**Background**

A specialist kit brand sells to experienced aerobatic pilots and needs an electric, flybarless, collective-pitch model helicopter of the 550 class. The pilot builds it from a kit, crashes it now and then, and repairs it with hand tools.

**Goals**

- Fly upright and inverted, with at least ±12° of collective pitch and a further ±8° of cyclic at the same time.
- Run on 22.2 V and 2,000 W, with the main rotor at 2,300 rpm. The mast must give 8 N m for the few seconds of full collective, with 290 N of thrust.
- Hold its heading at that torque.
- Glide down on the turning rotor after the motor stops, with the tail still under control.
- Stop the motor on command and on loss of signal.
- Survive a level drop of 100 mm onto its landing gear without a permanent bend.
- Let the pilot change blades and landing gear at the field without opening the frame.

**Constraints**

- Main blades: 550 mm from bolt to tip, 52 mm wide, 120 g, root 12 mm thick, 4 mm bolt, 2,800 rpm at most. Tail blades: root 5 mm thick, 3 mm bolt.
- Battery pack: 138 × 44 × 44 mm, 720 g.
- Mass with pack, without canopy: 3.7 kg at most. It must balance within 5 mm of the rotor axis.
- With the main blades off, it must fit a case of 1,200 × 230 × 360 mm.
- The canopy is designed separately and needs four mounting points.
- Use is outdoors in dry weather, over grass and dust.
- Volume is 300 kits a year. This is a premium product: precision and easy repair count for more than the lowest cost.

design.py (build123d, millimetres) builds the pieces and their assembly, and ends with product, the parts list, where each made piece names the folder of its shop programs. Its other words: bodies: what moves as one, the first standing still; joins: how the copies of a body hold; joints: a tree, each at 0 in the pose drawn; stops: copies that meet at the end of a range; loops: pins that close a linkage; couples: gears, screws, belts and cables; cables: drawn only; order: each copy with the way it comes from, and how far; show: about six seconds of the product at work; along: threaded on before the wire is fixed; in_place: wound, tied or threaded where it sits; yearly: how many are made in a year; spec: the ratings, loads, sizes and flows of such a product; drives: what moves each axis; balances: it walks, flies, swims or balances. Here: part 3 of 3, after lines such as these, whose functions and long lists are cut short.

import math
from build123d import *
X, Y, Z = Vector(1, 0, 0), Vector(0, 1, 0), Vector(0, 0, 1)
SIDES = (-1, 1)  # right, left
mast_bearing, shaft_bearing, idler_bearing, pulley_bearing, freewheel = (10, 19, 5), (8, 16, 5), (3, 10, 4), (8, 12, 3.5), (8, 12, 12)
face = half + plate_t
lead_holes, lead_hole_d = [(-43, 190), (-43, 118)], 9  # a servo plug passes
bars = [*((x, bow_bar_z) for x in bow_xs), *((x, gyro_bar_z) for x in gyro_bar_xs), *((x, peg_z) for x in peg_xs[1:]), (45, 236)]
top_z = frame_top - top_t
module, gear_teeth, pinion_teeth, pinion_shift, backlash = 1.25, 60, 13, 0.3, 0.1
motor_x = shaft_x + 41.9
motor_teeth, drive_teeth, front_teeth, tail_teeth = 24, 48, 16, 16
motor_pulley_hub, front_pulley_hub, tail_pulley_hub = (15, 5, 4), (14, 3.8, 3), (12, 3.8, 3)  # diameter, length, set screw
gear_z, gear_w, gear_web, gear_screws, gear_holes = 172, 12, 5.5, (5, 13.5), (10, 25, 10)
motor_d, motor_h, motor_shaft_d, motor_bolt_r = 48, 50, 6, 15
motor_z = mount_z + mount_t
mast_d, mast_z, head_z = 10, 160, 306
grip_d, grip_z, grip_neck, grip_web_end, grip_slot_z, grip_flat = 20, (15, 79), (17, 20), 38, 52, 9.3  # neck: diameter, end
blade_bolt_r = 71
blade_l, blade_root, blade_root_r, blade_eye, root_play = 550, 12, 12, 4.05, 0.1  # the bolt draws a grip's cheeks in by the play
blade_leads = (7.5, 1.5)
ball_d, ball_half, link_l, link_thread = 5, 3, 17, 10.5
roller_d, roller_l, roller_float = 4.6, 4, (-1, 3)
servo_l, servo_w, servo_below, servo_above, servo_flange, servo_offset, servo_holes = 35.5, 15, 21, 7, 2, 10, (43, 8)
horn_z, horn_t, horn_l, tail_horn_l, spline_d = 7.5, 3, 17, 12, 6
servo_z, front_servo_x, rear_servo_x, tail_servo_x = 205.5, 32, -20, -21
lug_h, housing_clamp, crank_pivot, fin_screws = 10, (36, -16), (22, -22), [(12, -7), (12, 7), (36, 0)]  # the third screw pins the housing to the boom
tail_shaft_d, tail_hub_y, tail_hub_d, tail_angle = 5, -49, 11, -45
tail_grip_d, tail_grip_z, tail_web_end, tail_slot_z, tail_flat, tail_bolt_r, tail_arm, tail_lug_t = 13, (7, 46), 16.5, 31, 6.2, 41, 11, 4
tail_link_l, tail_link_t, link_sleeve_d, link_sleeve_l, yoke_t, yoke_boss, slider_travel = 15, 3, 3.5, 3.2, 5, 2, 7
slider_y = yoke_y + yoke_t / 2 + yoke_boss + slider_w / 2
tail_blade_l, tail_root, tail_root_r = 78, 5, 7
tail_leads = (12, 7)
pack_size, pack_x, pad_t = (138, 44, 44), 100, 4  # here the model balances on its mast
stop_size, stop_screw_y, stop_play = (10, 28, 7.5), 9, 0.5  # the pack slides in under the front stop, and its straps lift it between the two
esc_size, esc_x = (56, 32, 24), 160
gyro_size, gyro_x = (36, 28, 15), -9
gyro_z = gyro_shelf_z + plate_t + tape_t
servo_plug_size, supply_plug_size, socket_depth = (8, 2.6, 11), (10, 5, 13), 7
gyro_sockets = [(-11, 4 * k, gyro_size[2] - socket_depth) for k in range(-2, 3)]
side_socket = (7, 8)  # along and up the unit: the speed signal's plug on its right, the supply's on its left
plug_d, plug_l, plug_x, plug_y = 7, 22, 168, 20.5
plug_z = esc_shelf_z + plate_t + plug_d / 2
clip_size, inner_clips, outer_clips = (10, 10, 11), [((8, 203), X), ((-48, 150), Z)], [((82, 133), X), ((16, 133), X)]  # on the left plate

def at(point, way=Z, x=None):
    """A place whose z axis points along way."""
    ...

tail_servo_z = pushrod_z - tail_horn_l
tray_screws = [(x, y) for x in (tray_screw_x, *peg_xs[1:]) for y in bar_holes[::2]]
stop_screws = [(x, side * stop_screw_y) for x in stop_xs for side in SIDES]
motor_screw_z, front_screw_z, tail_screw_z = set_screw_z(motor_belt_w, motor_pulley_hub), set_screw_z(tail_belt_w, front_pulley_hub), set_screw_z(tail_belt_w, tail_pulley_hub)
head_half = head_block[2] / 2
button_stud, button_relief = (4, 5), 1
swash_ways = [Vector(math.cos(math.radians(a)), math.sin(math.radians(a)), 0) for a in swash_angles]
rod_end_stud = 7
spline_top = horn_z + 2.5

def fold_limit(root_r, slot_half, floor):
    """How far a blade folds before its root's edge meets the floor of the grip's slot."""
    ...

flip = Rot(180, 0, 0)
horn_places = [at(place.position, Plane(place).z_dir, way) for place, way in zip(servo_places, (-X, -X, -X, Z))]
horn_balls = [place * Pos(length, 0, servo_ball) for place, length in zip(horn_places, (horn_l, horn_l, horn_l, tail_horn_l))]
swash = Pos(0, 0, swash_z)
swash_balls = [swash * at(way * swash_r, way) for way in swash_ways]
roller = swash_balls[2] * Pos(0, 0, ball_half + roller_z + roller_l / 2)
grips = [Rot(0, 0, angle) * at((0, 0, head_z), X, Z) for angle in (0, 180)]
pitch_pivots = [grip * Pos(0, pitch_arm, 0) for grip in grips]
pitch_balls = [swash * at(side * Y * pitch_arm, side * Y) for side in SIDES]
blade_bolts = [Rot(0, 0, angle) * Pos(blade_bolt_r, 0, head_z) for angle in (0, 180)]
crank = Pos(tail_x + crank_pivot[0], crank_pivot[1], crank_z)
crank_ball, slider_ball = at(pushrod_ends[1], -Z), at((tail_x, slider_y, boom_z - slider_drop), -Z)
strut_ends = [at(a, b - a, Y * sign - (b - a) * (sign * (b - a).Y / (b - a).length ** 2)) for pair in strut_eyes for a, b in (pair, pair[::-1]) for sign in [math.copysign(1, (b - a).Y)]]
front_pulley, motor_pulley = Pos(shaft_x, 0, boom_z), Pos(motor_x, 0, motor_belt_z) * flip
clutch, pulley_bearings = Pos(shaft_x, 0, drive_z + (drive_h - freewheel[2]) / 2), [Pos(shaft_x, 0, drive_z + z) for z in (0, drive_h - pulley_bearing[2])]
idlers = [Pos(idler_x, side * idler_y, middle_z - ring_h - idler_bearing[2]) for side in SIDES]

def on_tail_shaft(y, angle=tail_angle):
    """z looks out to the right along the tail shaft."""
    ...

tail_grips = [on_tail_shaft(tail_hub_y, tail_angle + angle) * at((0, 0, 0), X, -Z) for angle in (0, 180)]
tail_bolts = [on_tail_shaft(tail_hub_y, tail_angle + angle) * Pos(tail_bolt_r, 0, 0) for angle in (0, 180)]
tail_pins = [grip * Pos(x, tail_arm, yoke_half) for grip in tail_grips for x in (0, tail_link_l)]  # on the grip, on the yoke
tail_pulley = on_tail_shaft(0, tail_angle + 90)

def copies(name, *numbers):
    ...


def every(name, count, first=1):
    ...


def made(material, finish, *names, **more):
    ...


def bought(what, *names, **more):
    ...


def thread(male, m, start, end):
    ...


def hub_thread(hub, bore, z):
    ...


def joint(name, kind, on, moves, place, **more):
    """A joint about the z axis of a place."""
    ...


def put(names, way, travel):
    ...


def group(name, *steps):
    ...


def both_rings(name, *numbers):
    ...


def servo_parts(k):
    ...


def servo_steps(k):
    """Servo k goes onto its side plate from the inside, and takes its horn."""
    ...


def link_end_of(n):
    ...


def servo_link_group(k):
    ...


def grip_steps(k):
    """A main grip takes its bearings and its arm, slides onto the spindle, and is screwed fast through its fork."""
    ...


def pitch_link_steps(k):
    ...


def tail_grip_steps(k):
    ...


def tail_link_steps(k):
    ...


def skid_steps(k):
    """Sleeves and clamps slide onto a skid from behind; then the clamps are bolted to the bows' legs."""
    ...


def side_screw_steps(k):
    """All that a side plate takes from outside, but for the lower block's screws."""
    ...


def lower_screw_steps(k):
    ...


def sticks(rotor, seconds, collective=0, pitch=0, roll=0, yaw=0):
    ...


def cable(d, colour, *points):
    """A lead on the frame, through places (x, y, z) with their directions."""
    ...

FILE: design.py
def servo_lead(*points):
    """Three cores side by side: minus, plus and pulse."""
    cores, across = [], X
    for point, way in reversed(points):
        way = Vector(way).normalized()
        across = across - way * across.dot(way) if abs(across.dot(way)) < 0.95 else way.cross(cores[-1][1]).cross(way)
        across = across.normalized()
        cores.append((Vector(point), way, across))
    return [cable(1.1, colour, *((point + across * 1.1 * k, way) for point, way, across in reversed(cores))) for k, colour in ((-1, "#4a2c1e"), (0, "#c8302c"), (1, "#f08a1c"))]


def into_socket(k):
    x, y, z = gyro_sockets[k]
    top = gyro_z + z + servo_plug_size[2]
    return ((gyro_x + x - 8, y, top + 7), X), ((gyro_x + x, y, top), -Z)


def along_left_plate(y):
    (x0, z0), (x1, z1) = (point for point, _ in inner_clips)
    return ((x0 + 5, y, z0), -X), ((x0 - 5, y, z0), -X), ((-28, y, 209), -X), ((-56, y, 192), -Z), ((x1, y, z1 + 8), -Z), ((x1, y, z1 - 8), -Z), ((-47, y - 2, 122), -Z)


def from_controller(x, lane, up=0.0):
    """Out of the controller's side, over the left plate's edge and back along its outside, clear of the belts: lane is the way's y, up its height over the clips' middle."""
    (x0, z0), (x1, z1) = (point for point, _ in outer_clips)
    return ((x, esc_size[1] / 2, 152 + up), Y), ((129, lane, 149 + up), (-1, 0, -0.5)), ((x0 + 16, lane, z0 + up), -X), ((x1 - 6, lane, z1 + up), -X)


esc_ends, servo_foot, pack_front = (esc_x - esc_size[0] / 2, esc_x + esc_size[0] / 2), servo_l / 2 - servo_offset, pack_x + pack_size[0] / 2
LAMINATE, ALU, HARD_ALU, ACETAL, STEEL = "phenolic laminate", "aluminium 6061-T6", "aluminium 7075-T6", "acetal (POM)", "alloy steel 42CrMo4"

BLACK_LAMINATE, BLACK, BLACK_ALU = "#1c1c1e plastic", "black plastic", "#1b1b1d anodised"
rotor_rpm = 2300
gear_ratio, belt_ratio = gear_teeth / pinion_teeth, drive_teeth / motor_teeth
torque_per_amp = 30 / math.pi / 1120 * gear_ratio * belt_ratio * 0.95  # N m at the mast
servo_names = ("right servo", "left servo", "rear servo", "tail servo")
blade_fold, tail_fold = fold_limit(blade_root_r, grip_d / 2, blade_bolt_r - grip_slot_z), fold_limit(tail_root_r, tail_grip_d / 2, tail_bolt_r - tail_slot_z)
pairs = ((0, 1, "front"), (1, 2, "rear"))

product = {
    "name": "Model helicopter",
    "yearly": 300,
    "pieces": {
        **made(ALU, BLACK_ALU, "Side plate"),
        **made(LAMINATE, BLACK_LAMINATE, "Battery plate", "Controller shelf", "Gyro shelf", "Fin"),
        **made("spring steel", "blackened steel", "Bow"),
        **made(ALU, "aluminium", "Top block", "Middle block", "Lower block", "Motor plate", "Boom clamp", "Canopy post", "Strap peg", "Distance ring", "Servo nut", "Strut end", "Mast collar",
               "Tail housing", "Slider ring", "Yoke", "Bellcrank", "Crank post", "Crank spacer", "Bow cheek", "Drive pulley"),
        **made(ALU, BLACK_ALU, "Cross bar", "Spacer", "Strut collar", "Skid"),
        **made(ALU, "#f4571c paint", "Boom"),
        **made(HARD_ALU, "aluminium", "Gear hub", "Inner ring", "Outer ring", "Link post", "Tail grip", "Skid clamp"),
        **made(HARD_ALU, "aluminium", "Head hub", threads=[thread(False, button_stud[0], (0, 0, head_half), (0, 0, head_half - 5))]),
        **made(ALU, BLACK_ALU, "Head button", threads=[thread(True, button_stud[0], (0, 0, -button_relief), (0, 0, -button_stud[1]))]),
        **made(HARD_ALU, BLACK_ALU, "Main grip", "Grip arm"),
        **made(ACETAL, BLACK, "Main gear", "Damper", "Link head", "Swash guide", "Servo spacer", "Tail link", "Pack stop"),
        **made("PA6", BLACK, "Rod sleeve", "Skid plug"),
        **made("rubber", "black rubber", "Boom sleeve"),
        **made("PA12", BLACK, "Rod guide"),
        **made("silicone", "#ff5a36 rubber", "Skid sleeve"),
        **made(STEEL, "steel", "Mast", "Spindle", "Tail shaft"),
        **made(STEEL, "blackened steel", "Tail hub"),
        **made("case-hardening steel 16MnCr5", "steel", "Pinion shaft"),
        **made("brass C360", "brass", "Slider bush", "Link sleeve", "Guide roller"),
        **made("stainless steel 303", "stainless steel", "Guide pin"),
        **made("stainless steel 303", "stainless steel", "Rod end", threads=[thread(True, 2.5, (0, 0, -1), (0, 0, -rod_end_stud))]),

        # Blades are sold in matched pairs, laid up round a spar whose rovings loop the eye; a main blade's nose weight brings its mass to the quarter chord.
        **bought("carbon fibre flybarless main rotor blade 550 mm, root 12, bushed eye 4, with nose weight, for 2800 rpm", "Main blade", material="carbon fibre", finish="#2a2a2c plastic", grams=120),
        **bought("carbon fibre tail rotor blade 78 mm, root 5, eye 3", "Tail blade", material="carbon fibre", finish="#2a2a2c plastic", grams=4.5),
        **bought("pultruded carbon fibre tube 4x2.5, cut to length", "Strut", material="carbon fibre", finish=BLACK_LAMINATE, grams=5),
        **bought("pultruded carbon fibre rod 3, cut to length", "Pushrod", material="carbon fibre", finish=BLACK_LAMINATE, grams=7),
        **bought("flanged timing pulley HTD 24-3M-15, bore 6", "Motor pulley", material="aluminium", finish="aluminium", threads=hub_thread(motor_pulley_hub, motor_shaft_d, motor_screw_z)),
        **bought("flanged timing pulley HTD 16-3M-6, bore 8", "Front pulley", material="aluminium", finish="aluminium", threads=hub_thread(front_pulley_hub, shaft_bearing[0], front_screw_z)),
        **bought("flanged timing pulley HTD 16-3M-6, bore 5", "Tail pulley", material="aluminium", finish="aluminium", threads=hub_thread(tail_pulley_hub, tail_shaft_d, tail_screw_z)),
        **bought("blade bolt M4x25, class 12.9, with a low head and a plain shank of 18", "Blade bolt", material="steel", finish="steel", threads=[thread(True, 4, (0, 0, -18), (0, 0, -25))]),
        **bought("blade bolt M3x18, class 12.9, with a low head and a plain shank of 12", "Tail blade bolt", material="steel", finish="steel", threads=[thread(True, 3, (0, 0, -12), (0, 0, -18))]),
        **bought("ISO7380 M3x8", "Frame screw", "Post screw", "Shelf screw", "Stop screw", "Fin screw", finish="blackened steel"), **bought("ISO7380 M3x14", "Skid screw", finish="blackened steel"),
        **bought("ISO7380 M3x10", "Bow screw", "Cheek screw", "Gear screw", finish="blackened steel"), **bought("ISO7380 M3x4", "Boom screw"), **bought("ISO10642 M2.5x5", "Grip screw"),
        **bought("ISO7380 M3x12", "Peg screw", finish="stainless steel"), **bought("ISO7380 M3x12", "Idler screw"), **bought("ISO7380 M4x10", "Motor screw"),
        **bought("ISO7380 M2.5x6", "Horn screw"), **bought("ISO7380 M2.5x8", "Servo screw"), **bought("ISO7380 M2.5x20", "Long servo screw", finish="blackened steel"),
        **bought("ISO4762 M2x8", "Link screw"), **bought("ISO4762 M2x10", "Ball screw"), **bought("ISO4762 M2x20", "Pin screw"),
        **bought("ISO4762 M3x6", "Tail grip screw"), **bought("ISO4762 M2.5x10", "Guide screw", finish="blackened steel"),
        **bought("ISO4762 M3x8", "Mount screw", "Arm screw", finish="blackened steel"), **bought("ISO4762 M3x10", "Housing screw", finish="blackened steel"), **bought("ISO4762 M3x12", "Clamp screw"),
        **bought("ISO4762 M3x20", "Cross bolt", finish="blackened steel"), **bought("ISO4762 M3x25", "Crank screw"), **bought("ISO4762 M3x30", "Post bolt", finish="blackened steel"),
        **bought("ISO4762 M3x16", "Strut screw"), **bought("ISO4762 M5x10", "Spindle screw"),
        **bought("ISO4026 M3x4", "Set screw"), **bought("ISO4026 M4x5", "Motor set screw"), **bought("ISO10511 M3", "Lock nut", "Skid nut"), **bought("ISO10511 M4", "Blade nut"),
        **bought("ISO7089 M3", "Mount washer", "Tail washer"), **bought("ISO7089 M5", "Spindle washer"), **bought("ROD M2.5x40", "Servo rod"), **bought("ROD M2.5x30", "Pitch rod"),
        **bought("ORING 8x3", "Damper ring"),
        **bought("shim ring 8x10x1", "Wide shim", material="steel"), **bought("shim ring 8x9.2x0.5", "Pulley shim", material="steel"), **bought("shim ring 11x14x0.5", "Thin shim", material="steel"),
        **bought("shim ring 3x4.3x0.5", "Small shim", material="steel"), **bought("shim ring 8x10x0.5", "Tail shim", material="steel"),
        **bought("BEARING 6800", "Mast bearing outer", "Mast bearing inner"), **bought("BEARING 688", "Shaft bearing outer", "Shaft bearing inner"),
        **bought("BEARING 623", "Idler outer", "Idler inner"), **bought("BEARING 685", "Tail bearing outer", "Tail bearing inner"),
        **bought("flanged ball bearing F683ZZ 3x7x3, flange 8.1x0.8", "Crank bearing outer", "Crank bearing inner", material="steel"),
        **bought("ball bearing MR148ZZ 8x14x4", "Grip bearing outer", "Grip bearing inner", material="steel"),
        **bought("ball bearing 6705ZZ 25x32x4", "Swash bearing outer", "Swash bearing inner", material="steel"),
        **bought("ball bearing MR105ZZ 5x10x4", "Tail grip bearing outer", "Tail grip bearing inner", material="steel"),
        **bought("ball bearing MR117ZZ 7x11x3", "Slider bearing outer", "Slider bearing inner", material="steel"),
        **bought("ball bearing MR128ZZ 8x12x3.5", "Pulley bearing outer", "Pulley bearing inner", material="steel"),
        **bought("thrust ball bearing F8-14M 8x14x4", "Thrust housing washer", "Thrust shaft washer", material="steel"),
        **bought("thrust ball bearing F5-10M 5x10x4", "Tail thrust housing washer", "Tail thrust shaft washer", material="steel"),
        **bought("drawn cup roller freewheel HF0812, 3.15 N m", "Freewheel cup", "Freewheel rollers", material="steel", grams=2),
        **bought("spherical plain bearing GE10C", "Pivot race", "Pivot ball", material="steel"),
        **bought("rod end M2.5 with 5 mm ball", "Ball link", material="PA6-GF30", finish=BLACK, threads=[thread(False, 2.5, (link_l, 0, 0), (link_l - link_thread, 0, 0))]),
        **bought("rod end M2.5 with 5 mm ball", "Link ball", material="steel"), **bought("link ball 5 mm, bore 2", "Slider ball", material="steel"),
        **bought("high-torque toothed belt HTD 195-3M-15", "Motor belt", material="rubber", finish="black rubber"),
        **bought("high-torque toothed belt HTD 1596-3M-6", "Tail belt", material="rubber", finish="black rubber"),
        **bought("brushless outrunner motor 4025, 1120 rpm/V, 22.2 V 2000 W 90 A, 120 A for 10 s", "Motor stator", material="steel", finish=BLACK_ALU, grams=195,
                 threads=[thread(False, 4, place.position, place.position + Z * 7) for place in PolarLocations(motor_bolt_r, 4)]),
        **bought("brushless outrunner motor 4025, 1120 rpm/V, 22.2 V 2000 W 90 A, 120 A for 10 s", "Motor rotor", material="steel", finish="#18181a paint", grams=115),
        **bought("brushless outrunner motor 4025, 1120 rpm/V, 22.2 V 2000 W 90 A, 120 A for 10 s", "Motor cap", material="aluminium", finish="aluminium", grams=20),
        **bought("digital mini servo 35x15, 7.4 V 3 A, 1.5 N m, with potentiometer and driver board", "Servo case", material="aluminium", finish="aluminium", grams=44),
        **bought("digital mini servo 35x15, 7.4 V 3 A, 1.5 N m, with potentiometer and driver board", "Servo output", material="steel", grams=2, threads=[thread(False, 2.5, (0, 0, spline_top), (0, 0, spline_top - 6))]),
        **bought("digital mini tail servo 35x15, 7.4 V 3 A, 0.8 N m, with potentiometer and driver board", "Tail servo case", material="aluminium", finish="aluminium", grams=44),
        **bought("digital mini tail servo 35x15, 7.4 V 3 A, 0.8 N m, with potentiometer and driver board", "Tail servo output", material="steel", grams=2, threads=[thread(False, 2.5, (0, 0, spline_top), (0, 0, spline_top - 6))]),
        **bought("servo horn, 25 tooth spline, 17 mm", "Servo horn", material="aluminium", finish=BLACK_ALU, threads=[thread(False, 2, (horn_l, 0, horn_z + horn_t), (horn_l, 0, horn_z))]),
        **bought("servo horn, 25 tooth spline, 12 mm", "Tail horn", material="aluminium", finish=BLACK_ALU, threads=[thread(False, 2, (tail_horn_l, 0, horn_z + horn_t), (tail_horn_l, 0, horn_z))]),
        **bought("lithium polymer battery pack 6S 22.2 V 4500 mAh 45C", "Battery", material="PVC", finish="#d4d2d0 plastic", grams=720),
        **bought("brushless speed controller 22.2 V 120 A with governor, current limit, heat and low-voltage protection and 7.4 V 12 A regulator with a supply lead of its own", "Speed controller", material="aluminium", finish="#38343a paint", grams=110),
        **bought("flybarless gyro unit 7.4 V with three rate gyros and 2.4 GHz receiver", "Gyro unit", material="ABS", finish=BLACK, grams=24),
        **bought("6 mm bullet plug and socket, 130 A, in a red sleeve", "Plus plug", material="brass", finish="#e0283c plastic", grams=6),
        **bought("6 mm bullet plug and socket, 130 A, in a black sleeve", "Minus plug", material="brass", finish=BLACK, grams=6),
        **bought("rubber strap 10x2.5 with two eyes, 105 long unstretched", "Battery strap", material="rubber", finish="black rubber", flexible=True),  # the three press the pack up with 170 N, 24 times its weight
        **bought("self-adhesive foam strip 8x4", "Battery pad", material="foam", finish="black rubber"),
        **bought("double-sided foam tape 10x2", "Controller tape", material="foam", finish="black rubber"), **bought("double-sided foam tape 9x2", "Gyro tape", material="foam", finish="black rubber"),
        **bought("keyed three pole servo plug, 5 A", "Servo plug", material="PA6", finish=BLACK), **bought("keyed two pole plug XT30, 15 A", "Supply plug", material="PA6", finish=BLACK),
        **bought("open rubber grommet, hole 9, panel 2, bore 6", "Grommet", material="rubber", finish="black rubber"), **bought("self-adhesive cable clip 10x10", "Cable clip", material="PA6", finish=BLACK),
        **bought("cable tie 1.8x100", "Cable tie", material="PA6", finish=BLACK, flexible=True),
    },
    "bodies": {
        "frame": ["Side plate-1"],
        "rotor": ["Mast-1", "Gear hub-1", "Main gear-1", "Mast collar-1", "Head hub-1", "Head button-1", "Spindle-1", *every("Gear screw", gear_screws[0]), *every("Grip bearing inner", 4),
                  *(c for name in ("Mast bearing inner", "Cross bolt", "Lock nut", "Damper ring", "Damper", "Wide shim", "Thrust shaft washer", "Spindle washer", "Spindle screw") for c in every(name, 2))],
        "pinion": ["Pinion shaft-1", "Freewheel rollers-1", "Front pulley-1", "Set screw-1", "Pulley shim-1", *every("Pulley bearing inner", 2), *every("Shaft bearing inner", 2)],
        "drive pulley": ["Drive pulley-1", "Freewheel cup-1", *every("Pulley bearing outer", 2)],
        "motor": ["Motor rotor-1", "Motor cap-1", "Motor pulley-1", "Motor set screw-1"],
        **{f"idler {n}": [f"Idler outer-{n}"] for n in (1, 2)},
        "swash ball": ["Pivot ball-1"],
        "inner ring": ["Inner ring-1", "Pivot race-1", "Swash bearing inner-1", *copies("Link ball", 9, 10), *copies("Ball screw", 8, 9)],
        "outer ring": ["Outer ring-1", "Swash bearing outer-1", "Guide pin-1", "Pin screw-1", *copies("Link ball", 2, 4, 6), *copies("Ball screw", 2, 4)],
        "guide roller": ["Guide roller-1"],
        **{f"horn {n}": [f"Servo output-{n}", f"Servo horn-{n}", f"Horn screw-{n}", f"Link ball-{2 * n - 1}", f"Ball screw-{2 * n - 1}"] for n in (1, 2, 3)},
        **{f"servo link {n}": [f"Servo rod-{n}", *copies("Ball link", 2 * n - 1, 2 * n)] for n in (1, 2, 3)},
        **{f"grip {n}": [*(f"{name}-{n}" for name in ("Main grip", "Thin shim", "Thrust housing washer", "Grip arm", "Link post", "Post bolt", "Blade bolt", "Blade nut")),
                         *every("Grip bearing outer", 2, 2 * n - 1), *every("Arm screw", 2, 2 * n - 1), *every("Grip screw", 4, 4 * n - 3)] for n in (1, 2)},
        **{f"pitch link {n}": [f"Link head-{n}", f"Pitch rod-{n}", f"Ball link-{8 + n}"] for n in (1, 2)},
        **{f"blade {n}": [f"Main blade-{n}"] for n in (1, 2)},
        "tail rotor": ["Tail shaft-1", "Tail pulley-1", "Tail hub-1", *copies("Set screw", 2, 3), *every("Tail grip bearing inner", 4),
                       *(c for name in ("Tail bearing inner", "Tail thrust shaft washer", "Tail washer", "Tail grip screw") for c in every(name, 2))],
        "slider": ["Slider bush-1", "Yoke-1", *every("Slider bearing inner", 2), *copies("Link sleeve", 2, 4), *copies("Link screw", 2, 4)],
        "slider ring": ["Slider ring-1", *every("Slider bearing outer", 2), "Slider ball-1", "Ball screw-10"],
        **{f"tail grip {n}": [f"Tail grip-{n}", f"Tail shim-{n}", f"Tail thrust housing washer-{n}", f"Tail blade bolt-{n}", f"Lock nut-{3 + n}", f"Link sleeve-{2 * n - 1}", f"Link screw-{2 * n - 1}",
                              *copies("Tail grip bearing outer", 2 * n - 1, 2 * n)] for n in (1, 2)},
        **{f"tail link {n}": [f"Tail link-{n}"] for n in (1, 2)},
        **{f"tail blade {n}": [f"Tail blade-{n}"] for n in (1, 2)},
        "bellcrank": ["Bellcrank-1", *every("Crank bearing outer", 2), "Link ball-8", "Ball screw-7"],
        "tail horn": ["Tail servo output-1", "Tail horn-1", "Horn screw-4", "Link ball-7", "Ball screw-6"],
        "pushrod": ["Pushrod-1", *every("Rod end", 2), *every("Rod sleeve", 3), *copies("Ball link", 7, 8)],
    },
    # Every screw that goes into metal without a lock nut is set with threadlocker; the link rods are held by the nylon of their ends.
    "joins": [
        *([ring_copy, seat_copy, "press"] for seat_copy, ring_copies in {
            "Top block-1": ["Mast bearing outer-2"], "Middle block-1": ["Mast bearing outer-1"], "Lower block-1": ["Shaft bearing outer-2"],
            "Drive pulley-1": ["Freewheel cup-1"], "Tail housing-1": every("Tail bearing outer", 2), "Bellcrank-1": every("Crank bearing outer", 2),
            **{f"Main grip-{n}": every("Grip bearing outer", 2, 2 * n - 1) for n in (1, 2)}, **{f"Tail grip-{n}": every("Tail grip bearing outer", 2, 2 * n - 1) for n in (1, 2)},
            **{f"Skid-{n}": every("Skid sleeve", 2, 2 * n - 1) for n in (1, 2)}}.items() for ring_copy in ring_copies),
        *([ring_copy, seat_copy, "glue"] for seat_copy, ring_copies in {  # retaining compound
            "Middle block-1": ["Shaft bearing outer-1"], "Drive pulley-1": every("Pulley bearing outer", 2), "Outer ring-1": ["Swash bearing outer-1"], "Inner ring-1": ["Swash bearing inner-1", "Pivot race-1"],
            "Slider ring-1": every("Slider bearing outer", 2), "Slider bush-1": ["Yoke-1", *every("Slider bearing inner", 2)]}.items() for ring_copy in ring_copies),
        *([f"Skid plug-{n}", f"Skid-{(n + 1) // 2}", "glue"] for n in range(1, 5)),
        *([c, "Side plate-2", "glue"] for c in every("Cable clip", len(inner_clips + outer_clips))),
        *([clamp, "Boom-1", "clamp"] for clamp in (*every("Boom clamp", 2), "Strut collar-1", "Tail housing-1")),
        *([f"Skid clamp-{n}", f"Skid-{2 - n % 2}", "clamp"] for n in range(1, 5)),
        *([f"Strut end-{n}", f"Strut-{(n + 1) // 2}", "glue"] for n in range(1, 5)),
        *([c, "Pushrod-1", "glue"] for c in every("Rod end", 2) + every("Rod sleeve", 3)),
        ["Boom sleeve-1", "Boom-1", "press"],
        *([f"Cable tie-{n}", held, "tie"] for n in range(1, 7) for held in ("Boom-1", f"Rod guide-{(n + 1) // 2}")),
        # The tapes and pads stick by their own adhesive.
        *([f"{tape}-{n}", held, "glue"] for n in (1, 2) for tape, held in (("Battery pad", "Battery plate-1"), ("Controller tape", "Controller shelf-1"), ("Controller tape", "Speed controller-1"),
                                                                          ("Gyro tape", "Gyro shelf-1"), ("Gyro tape", "Gyro unit-1"))),
        *([c, "Gyro unit-1", "press"] for c in (*every("Servo plug", 6), "Supply plug-1")),  # held by their spring contacts, and pulled out by hand
        *([c, "Controller shelf-1", "rests"] for c in ("Plus plug-1", "Minus plug-1")),
    ],
    "joints": [
        joint("main rotor", "hinge", "frame", "rotor", at((0, 0, top_z), -Z)),
        joint("pinion", "hinge", "frame", "pinion", front_pulley),
        joint("freewheel", "hinge", "pinion", "drive pulley", clutch, holds_by=["Freewheel cup-1", "Freewheel rollers-1"]),  # it locks under drive, and lets go in autorotation
        joint("motor", "hinge", "frame", "motor", Pos(motor_x, 0, motor_z)),
        *(joint(f"idler {k + 1}", "hinge", "frame", f"idler {k + 1}", place) for k, place in enumerate(idlers)),
        joint("tail rotor", "hinge", "frame", "tail rotor", tail_pulley),
        *(joint(name, "hinge", "frame", body, place, range=[-swing, swing]) for name, body, place, swing in zip(servo_names, ("horn 1", "horn 2", "horn 3", "tail horn"), horn_places, (45, 45, 45, 34))),
        joint("swash lift", "slide", "rotor", "swash ball", swash, range=[-8, 8]),
        joint("swash", "ball", "swash ball", "inner ring", swash, range=[-15, 15]),
        joint("swash bearing", "hinge", "inner ring", "outer ring", swash),
        joint("guide roller", "slide", "outer ring", "guide roller", roller, range=list(roller_float)),  # it also turns on its pin
        *(joint(f"servo link {k + 1}", "ball", f"horn {k + 1}", f"servo link {k + 1}", horn_balls[k]) for k in range(3)),
        *(j for k, n, name in pairs for j in (
            joint(f"{name} pitch", "hinge", "rotor", f"grip {n}", grips[k], range=[-25, 25]),
            joint(f"{name} pitch link", "hinge", f"grip {n}", f"pitch link {n}", pitch_pivots[k]),
            joint(f"{name} lag", "hinge", f"grip {n}", f"blade {n}", blade_bolts[k], range=[blade_leads[k] - blade_fold, blade_leads[k] + blade_fold], holds_by=[f"Main grip-{n}", f"Main blade-{n}"]),
            joint(f"tail pitch {n}", "hinge", "tail rotor", f"tail grip {n}", tail_grips[k], range=[-42, 38]),
            joint(f"tail link {n}", "hinge", "slider", f"tail link {n}", tail_pins[2 * k + 1]),
            joint(f"tail lag {n}", "hinge", f"tail grip {n}", f"tail blade {n}", tail_bolts[k], range=[12 - tail_fold - tail_leads[k], tail_fold + 1 - tail_leads[k]], holds_by=[f"Tail grip-{n}", f"Tail blade-{n}"]))),
        joint("tail slider", "slide", "tail rotor", "slider", on_tail_shaft(slider_y), range=[-slider_travel, slider_travel]),
        joint("slider bearing", "hinge", "slider", "slider ring", on_tail_shaft(slider_y)),
        joint("bellcrank", "hinge", "frame", "bellcrank", crank, range=[-19, 19]),
        joint("pushrod", "ball", "tail horn", "pushrod", horn_balls[3]),
    ],
    "stops": [{"joint": "tail slider", "at": slider_travel, "between": ["Slider bush-1", "Tail hub-1"]}, {"joint": "tail slider", "at": -slider_travel, "between": ["Slider bush-1", "Tail housing-1"]}],
    "loops": [
        *({"between": [f"servo link {k + 1}", "outer ring"], "type": "ball", "at": list(swash_balls[k].position), "axis": list(swash_ways[k])} for k in range(3)),
        {"between": ["frame", "guide roller"], "type": "slot", "at": list(roller.position), "axis": list(X), "along": list(Z)},
        *({"between": [f"pitch link {k + 1}", "inner ring"], "type": "ball", "at": list(pitch_balls[k].position), "axis": list(Y)} for k in range(2)),
        *({"between": [f"tail link {k + 1}", f"tail grip {k + 1}"], "at": list(tail_pins[2 * k].position), "axis": list(Plane(tail_grips[k]).z_dir)} for k in range(2)),
        {"between": ["bellcrank", "slider ring"], "type": "slot", "at": list(slider_ball.position), "axis": list(Y), "along": list(Z)},
        {"between": ["pushrod", "bellcrank"], "type": "ball", "at": list(crank_ball.position), "axis": list(Z)},
    ],
    "couples": [
        {"follows": "pinion", "drive": "main rotor", "ratio": gear_ratio, "between": ["Pinion shaft-1", "Main gear-1"]},
        {"follows": "motor", "drive": "pinion", "between": ["Motor pulley-1", "Drive pulley-1"], "belt": "Motor belt-1"},  # under drive: the belt turns the drive pulley, and its freewheel the pinion
        {"follows": "tail rotor", "drive": "pinion", "ratio": round(front_teeth / tail_teeth, 4), "between": ["Tail pulley-1", "Front pulley-1"], "belt": "Tail belt-1"},  # the belt makes a quarter twist in the boom
    ],
    "drives": [
        {"joint": "main rotor", "by": ["Motor stator-1", "Motor rotor-1"], "rated": round(90 * torque_per_amp, 1), "peak": round(120 * torque_per_amp, 1), "speed": rotor_rpm * 6},
        *({"joint": name, "by": servo_parts(k), "rated": 1, "peak": 1.5, "speed": 850} for k, name in enumerate(servo_names[:3])),
        {"joint": "tail servo", "by": servo_parts(3), "rated": 0.5, "peak": 0.8, "speed": 1500},
    ],
    "balances": True,
    # 22.2 V rail: pack (200 A) - plus and minus plugs (130 A; pulling them is the hard stop) - speed controller (120 A) - three phase leads - motor (90 A, and 120 A for 10 s).
    # Its silicone leads, 12 AWG, bear 107 A for the seconds of full collective; a flight averages 35 A. A flight pack has no fuse: the controller limits current, heat and discharge, and the charger balances the cells. The controller must be of a make that can be set to run governed only and to cap the motor at 25,000 rpm; both are set before packing.
    # 7.4 V rail: the controller's regulator (12 A) - supply lead, 18 AWG, and its plug (15 A) - gyro unit with its receiver - four servo leads and plugs (3 A each, with their pulse lines).
    # The throttle lead carries the pulse to the controller, and a single core the motor's speed back to the gyro unit.
    # The controller reads the motor's speed from its back EMF, and each servo its own potentiometer; the transmitter's hold switch or a lost signal cuts the motor.
    "cables": [
        *(cable(4.5, "black", ((esc_ends[1], y, 145), X), ((213, y, 168), Z), ((184, y, 191), -X), ((142, y, 177), (-1, 0, -0.55)), ((motor_x + math.sqrt(22 ** 2 - y ** 2), y, motor_z + 3.5), (-1, 0, -0.2))) for y in (-8, 0, 8)),
        *(cable(4.5, colour, ((esc_ends[0], -side * 9, z), -X), ((esc_ends[0] - 16, side * 6, z - 3), side * Y), ((esc_ends[0] + 2, side * plug_y, plug_z + 3), (1, 0, -0.15)), ((plug_x, side * plug_y, plug_z), X))
          for side, colour, z in ((-1, "#e0283c", 150), (1, "black", 140))),
        *(cable(4.5, colour, ((plug_x + plug_l, side * plug_y, plug_z), X), ((plug_x + plug_l + 16, side * 17, 117), -Z), ((plug_x + plug_l, side * 13, 101), -X), ((pack_front, side * 12, 101), -X))
          for side, colour in ((-1, "#e0283c"), (1, "black"))),
        *servo_lead(((tail_servo_x - servo_foot, -31, tail_servo_z), -X), ((-37, -33, tail_servo_z), (-1, -0.1, 0)), ((lead_holes[1][0], -face, tail_servo_z), Y), ((-43, -14, 112), (0, 1, -1)), *into_socket(0)),
        *servo_lead(((rear_servo_x, -31, servo_z - servo_foot), -Z), ((-28, -33, 188), -X), ((-37, -34, 189), (-1, 0, 0.2)), ((lead_holes[0][0], -face, lead_holes[0][1]), Y), ((-48, -17, 178), -Z), ((-49, -15, 124), -Z), *into_socket(1)),
        *servo_lead(((front_servo_x, -6, servo_z - servo_foot), -Z), ((25, 2, 190.5), (-0.6, 1, 0)), *along_left_plate(17.5), *into_socket(2)),
        *servo_lead(((front_servo_x, 6, servo_z - servo_foot), -Z), ((24, 12, 191), (-1, 0.7, 0)), *along_left_plate(21.5), *into_socket(3)),
        *servo_lead(*from_controller(150, 34.5), ((-30, 37, 124), (-1, 0, -0.4)), ((lead_holes[1][0], face, lead_holes[1][1] - 1), -Y), ((-40, 14, 111), (0.4, -0.8, -0.6)), *into_socket(4)),
        cable(1.1, "#f08a1c", *from_controller(146, 32), ((-31, 34, 127.5), (-1, 0, -0.3)), ((lead_holes[1][0], face, lead_holes[1][1] + 1.8), -Y), ((lead_holes[1][0] - 1.8, -face, lead_holes[1][1]), -Y),
              ((-41, -34, 108), (0.6, 0, -1)), ((-14, -33, 95), (1, 0, -0.4)), ((gyro_x + side_socket[0], socket_depth - gyro_size[1] / 2 - servo_plug_size[2], gyro_z + side_socket[1]), Y)),
        *(cable(2, colour, *from_controller(143, 29.5, up), ((x, 36, 104), -Z), ((x, gyro_size[1] / 2 - socket_depth + supply_plug_size[2], gyro_z + side_socket[1]), -Y))
          for colour, up in (("#c8302c", 1.2), ("black", -1.2)) for x in [gyro_x + side_socket[0] - 2 * up]),
        *(cable(1.2, "black", ((gyro_x + gyro_size[0] / 2, y, gyro_z + 5), X), ((22, y - 4, 70), (0.2, -0.2, -1)), (bend, way), (end, way))  # the receiver's two aerials
          for y, bend, end in ((-10, (35, -21, 53), (60, -72, 8)), (-6, (42, -18, 53), (93, -54, 8))) for way in [Vector(end) - Vector(bend)]),
    ],
    "order": [
        {"put": ["Side plate-1"]},
        put(every("Canopy post", 2), -Y, 10), put(every("Post screw", 2), Y, 12), put(every("Grommet", 2), -Y, 6),
        *servo_steps(0), *servo_steps(2), *servo_steps(3),
        group("drive", "Middle block-1", put(both_rings("Mast bearing", 1) + both_rings("Shaft bearing", 1), Z, 10), put("Pinion shaft-1", Z, 55),
              put(every("Distance ring", 2), -Z, 8), put(both_rings("Idler", 1, 2), -Z, 8), put(every("Small shim", 2), -Z, 8), put(every("Idler screw", 2), -Z, 16),
              put("Front pulley-1", -Z, 45), put("Set screw-1", X, 12),
              group("main gear", "Gear hub-1", put("Main gear-1", Z, 24), put(every("Gear screw", gear_screws[0]), Z, 16)), put("@main gear", Z, 22),
              put("Mast-1", Z, 36), put("Cross bolt-1", -X, 24), put("Lock nut-1", X, 8), put("Mast collar-1", Z, 106),
              group("top block", "Top block-1", put(both_rings("Mast bearing", 2), -Z, 10)), put("@top block", Z, 70)),
        put("@drive", Y, 70),
        group("motor", "Motor plate-1", put(["Motor stator-1", "Motor rotor-1", "Motor cap-1"], Z, 28), put(every("Motor screw", 4), -Z, 14), put("Motor pulley-1", -Z, 26), put("Motor set screw-1", X, 14)),
        put("@motor", Y, 60),
        put(every("Cross bar", len(bars)) + every("Spacer", 2), Y, 55),
        group("front clamp", "Boom clamp-1", put("Clamp screw-1", -Y, 16), put("Boom screw-1", Z, 6)), put("@front clamp", Y, 55),
        group("rear clamp", "Boom clamp-2", put("Clamp screw-2", -Y, 16)), put("@rear clamp", Y, 55),
        *side_screw_steps(0),
        group("boom", "Boom-1", put("Boom sleeve-1", X, 90), put("Strut collar-1", -X, 265)), put("@boom", -X, 65),
        group("tail housing", "Tail housing-1", put(both_rings("Tail bearing", 1), Y, 30)), put("@tail housing", -X, 30), put("Housing screw-1", Z, 14), put("Tail pulley-1", Z, 25),
        {"put": ["Tail belt-1"], "in_place": "threaded"},  # its loop is drawn through the boom, round the loose tail pulley and over the pinion shaft's free end
        put(both_rings("Tail bearing", 2), Y, 10), put("Tail shaft-1", -Y, 72), put("Set screw-2", Plane(tail_pulley).x_dir, 14), put("Fin-1", Y, 6), put(every("Fin screw", len(fin_screws)), Y, 12),
        group("drive pulley", "Drive pulley-1", put(["Freewheel cup-1", "Freewheel rollers-1"], Z, 20), put(both_rings("Pulley bearing", 1), -Z, 8), put(both_rings("Pulley bearing", 2), Z, 8)), put("@drive pulley", -Z, 28),
        {"put": ["Motor belt-1"], "in_place": "wound"},  # from below, while both shafts are still free there; then motor and boom are slid to tension the belts
        put("Pulley shim-1", -Z, 10), group("lower block", "Lower block-1", put(both_rings("Shaft bearing", 2), Z, 10)), put("@lower block", -Z, 12), *lower_screw_steps(0),
        group("battery plate", "Battery plate-1", put(every("Pack stop", 2), -Z, 5), put(every("Stop screw", len(stop_screws)), Z, 12)), put("@battery plate", -Z, 10), put(every("Shelf screw", len(tray_screws)), -Z, 12),
        put(["Controller shelf-1", "Gyro shelf-1"], Y, 55), put(every("Shelf screw", 4, len(tray_screws) + 1), Z, 12),
        put(every("Gyro tape", 2), Z, 5), put("Gyro unit-1", Y, 45), put(every("Servo plug", 5), Z, 9), put("Servo plug-6", -Y, 9), put("Supply plug-1", Y, 9),
        group("slider", "Slider bush-1", group("slider ring", "Slider ring-1", put(both_rings("Slider bearing", 1), Y, 6), put(both_rings("Slider bearing", 2), -Y, 6), put("Slider ball-1", -Z, 6), put("Ball screw-10", -Z, 14)),
              put("@slider ring", -Y, 18), put("Yoke-1", -Y, 10)), put("@slider", -Y, 40),
        group("tail hub", "Tail hub-1", *tail_grip_steps(0), *tail_grip_steps(1)), put("@tail hub", -Y, 16), put("Set screw-3", Plane(tail_grips[0]).y_dir, 10),
        *tail_link_steps(0), *tail_link_steps(1),
        group("bellcrank", "Bellcrank-1", put(both_rings("Crank bearing", 1), -Z, 6), put("Crank spacer-1", Z, 12), put(both_rings("Crank bearing", 2), Z, 6)),
        put("Crank post-1", -Z, 6), put("@bellcrank", -Z, 12), put("Small shim-3", -Z, 5), put("Crank screw-1", -Z, 28),
        group("pushrod", "Pushrod-1", put("Rod sleeve-2", X, 350), put("Rod sleeve-1", X, 210), put("Rod sleeve-3", -X, 205), put("Rod guide-2", X, 335), put("Rod guide-1", X, 195), put("Rod guide-3", -X, 190),
              put("Rod end-1", X, 15), put("Rod end-2", -X, 15), put(link_end_of(7), X, 10), put(link_end_of(8), -X, 10)),
        {"put": ["@pushrod"], "path": [[0, 0, -4], [-75, 0, 0], [0, 0, -30]]}, put("Ball screw-6", Y, 14), put("Ball screw-7", -Z, 14),
        {"put": every("Cable tie", 6), "in_place": "tied"},
        group("swashplate", "Outer ring-1", put(both_rings("Swash bearing", 1), Z, 20), put("Inner ring-1", Z, 20), put(["Pivot race-1", "Pivot ball-1"], Z, 12)), put("@swashplate", Z, 55),
        servo_link_group(2), put("@servo link 3", -X, 25), put("Ball screw-5", Y, 14), put("Guide pin-1", -X, 6), put("Guide roller-1", -X, 10), put("Pin screw-1", -X, 24), put("Swash guide-1", -X, 14), put(every("Guide screw", 2), -X, 14),
        group("left side", "Side plate-2", put(every("Canopy post", 2, 3), Y, 10), put(every("Post screw", 2, 3), -Y, 12), put("Grommet-3", Y, 6),
              put(every("Cable clip", len(inner_clips)), -Y, 5), put(every("Cable clip", len(outer_clips), len(inner_clips) + 1), Y, 5), *servo_steps(1)), put("@left side", Y, 35),
        *side_screw_steps(1), *lower_screw_steps(1),
        *(step for k in (0, 1) for step in (servo_link_group(k), put(f"@servo link {k + 1}", SIDES[k] * Y, 15), put(f"Ball screw-{2 * k + 1}", SIDES[k] * Y, 14), put(f"Ball screw-{2 * k + 2}", swash_ways[k], 14))),
        *(step for k in (0, 1) for step in (group(f"strut {k + 1}", f"Strut-{k + 1}", *(put(f"Strut end-{j + 1}", strut_ends[j] * flip, 16) for j in (2 * k, 2 * k + 1))),
                                            put(f"Bow cheek-{2 * k + 1}", SIDES[k] * Y, 5), put(f"Distance ring-{k + 3}", SIDES[k] * Y, 5), put(f"@strut {k + 1}", SIDES[k] * Y, 20), put(f"Strut screw-{k + 1}", SIDES[k] * Y, 20))),
        put("Cross bolt-3", -Y, 24), put("Lock nut-3", Y, 10),
        put(every("Bow", 2), -Z, 10), put(every("Bow screw", 4), -Z, 14), *skid_steps(0), *skid_steps(1),
        group("head", "Head hub-1", put("Spindle-1", X, 65), *grip_steps(0), *grip_steps(1), put("Head button-1", Z, 8)), put("@head", Z, 24), put("Cross bolt-2", -X, 24), put("Lock nut-2", X, 8),
        *pitch_link_steps(0), *pitch_link_steps(1),
        put(every("Controller tape", 2), Z, 5), put("Speed controller-1", Z, 30), put(["Plus plug-1", "Minus plug-1"], Z, 20),
        put(every("Battery pad", 2), -Z, 5), {"put": ["Battery-1"], "path": [[0, 0, pad_t - stop_size[2] - 0.3], [190, 0, 0]]},
        {"put": every("Battery strap", 3), "in_place": "tied"},  # the straps are stretched under the pack and hooked on the pegs
        *(step for k in (0, 1) for step in (put(f"Tail blade-{k + 1}", Plane(tail_grips[k]).z_dir, 16), put(f"Tail blade bolt-{k + 1}", -Y, 22), put(f"Lock nut-{k + 4}", Y, 7),
                                            put(f"Main blade-{k + 1}", Plane(grips[k]).z_dir, 26), put(f"Blade bolt-{k + 1}", Z, 30), put(f"Blade nut-{k + 1}", -Z, 9))),
    ],
    "show": [
        sticks(0, 0.7, collective=15, pitch=23, yaw=34),
        sticks(0, 0.8, collective=-15, pitch=-23, yaw=-34),
        sticks(0, 0.7, collective=15, roll=23),
        sticks(0, 0.6, collective=-15, roll=-23),
        sticks(90, 0.6),
        sticks(450, 1, collective=14, yaw=-12),
        sticks(900, 1, collective=12, pitch=14, yaw=-12),
        sticks(1440, 1.2, collective=10, roll=-14, yaw=-24),
    ],
    "spec": {"grams": 3100, "volts": 22.2, "watts": 2000,  # an estimate: 3,250 g ready to fly, less the canopy
             "loads": [{"joint": "main rotor", "newton_metres": 8}, {"on": "Head hub-1", "newtons": 290, "way": list(Z), "at": [0, 0, head_z]}]},  # full power, and the thrust at full collective
}
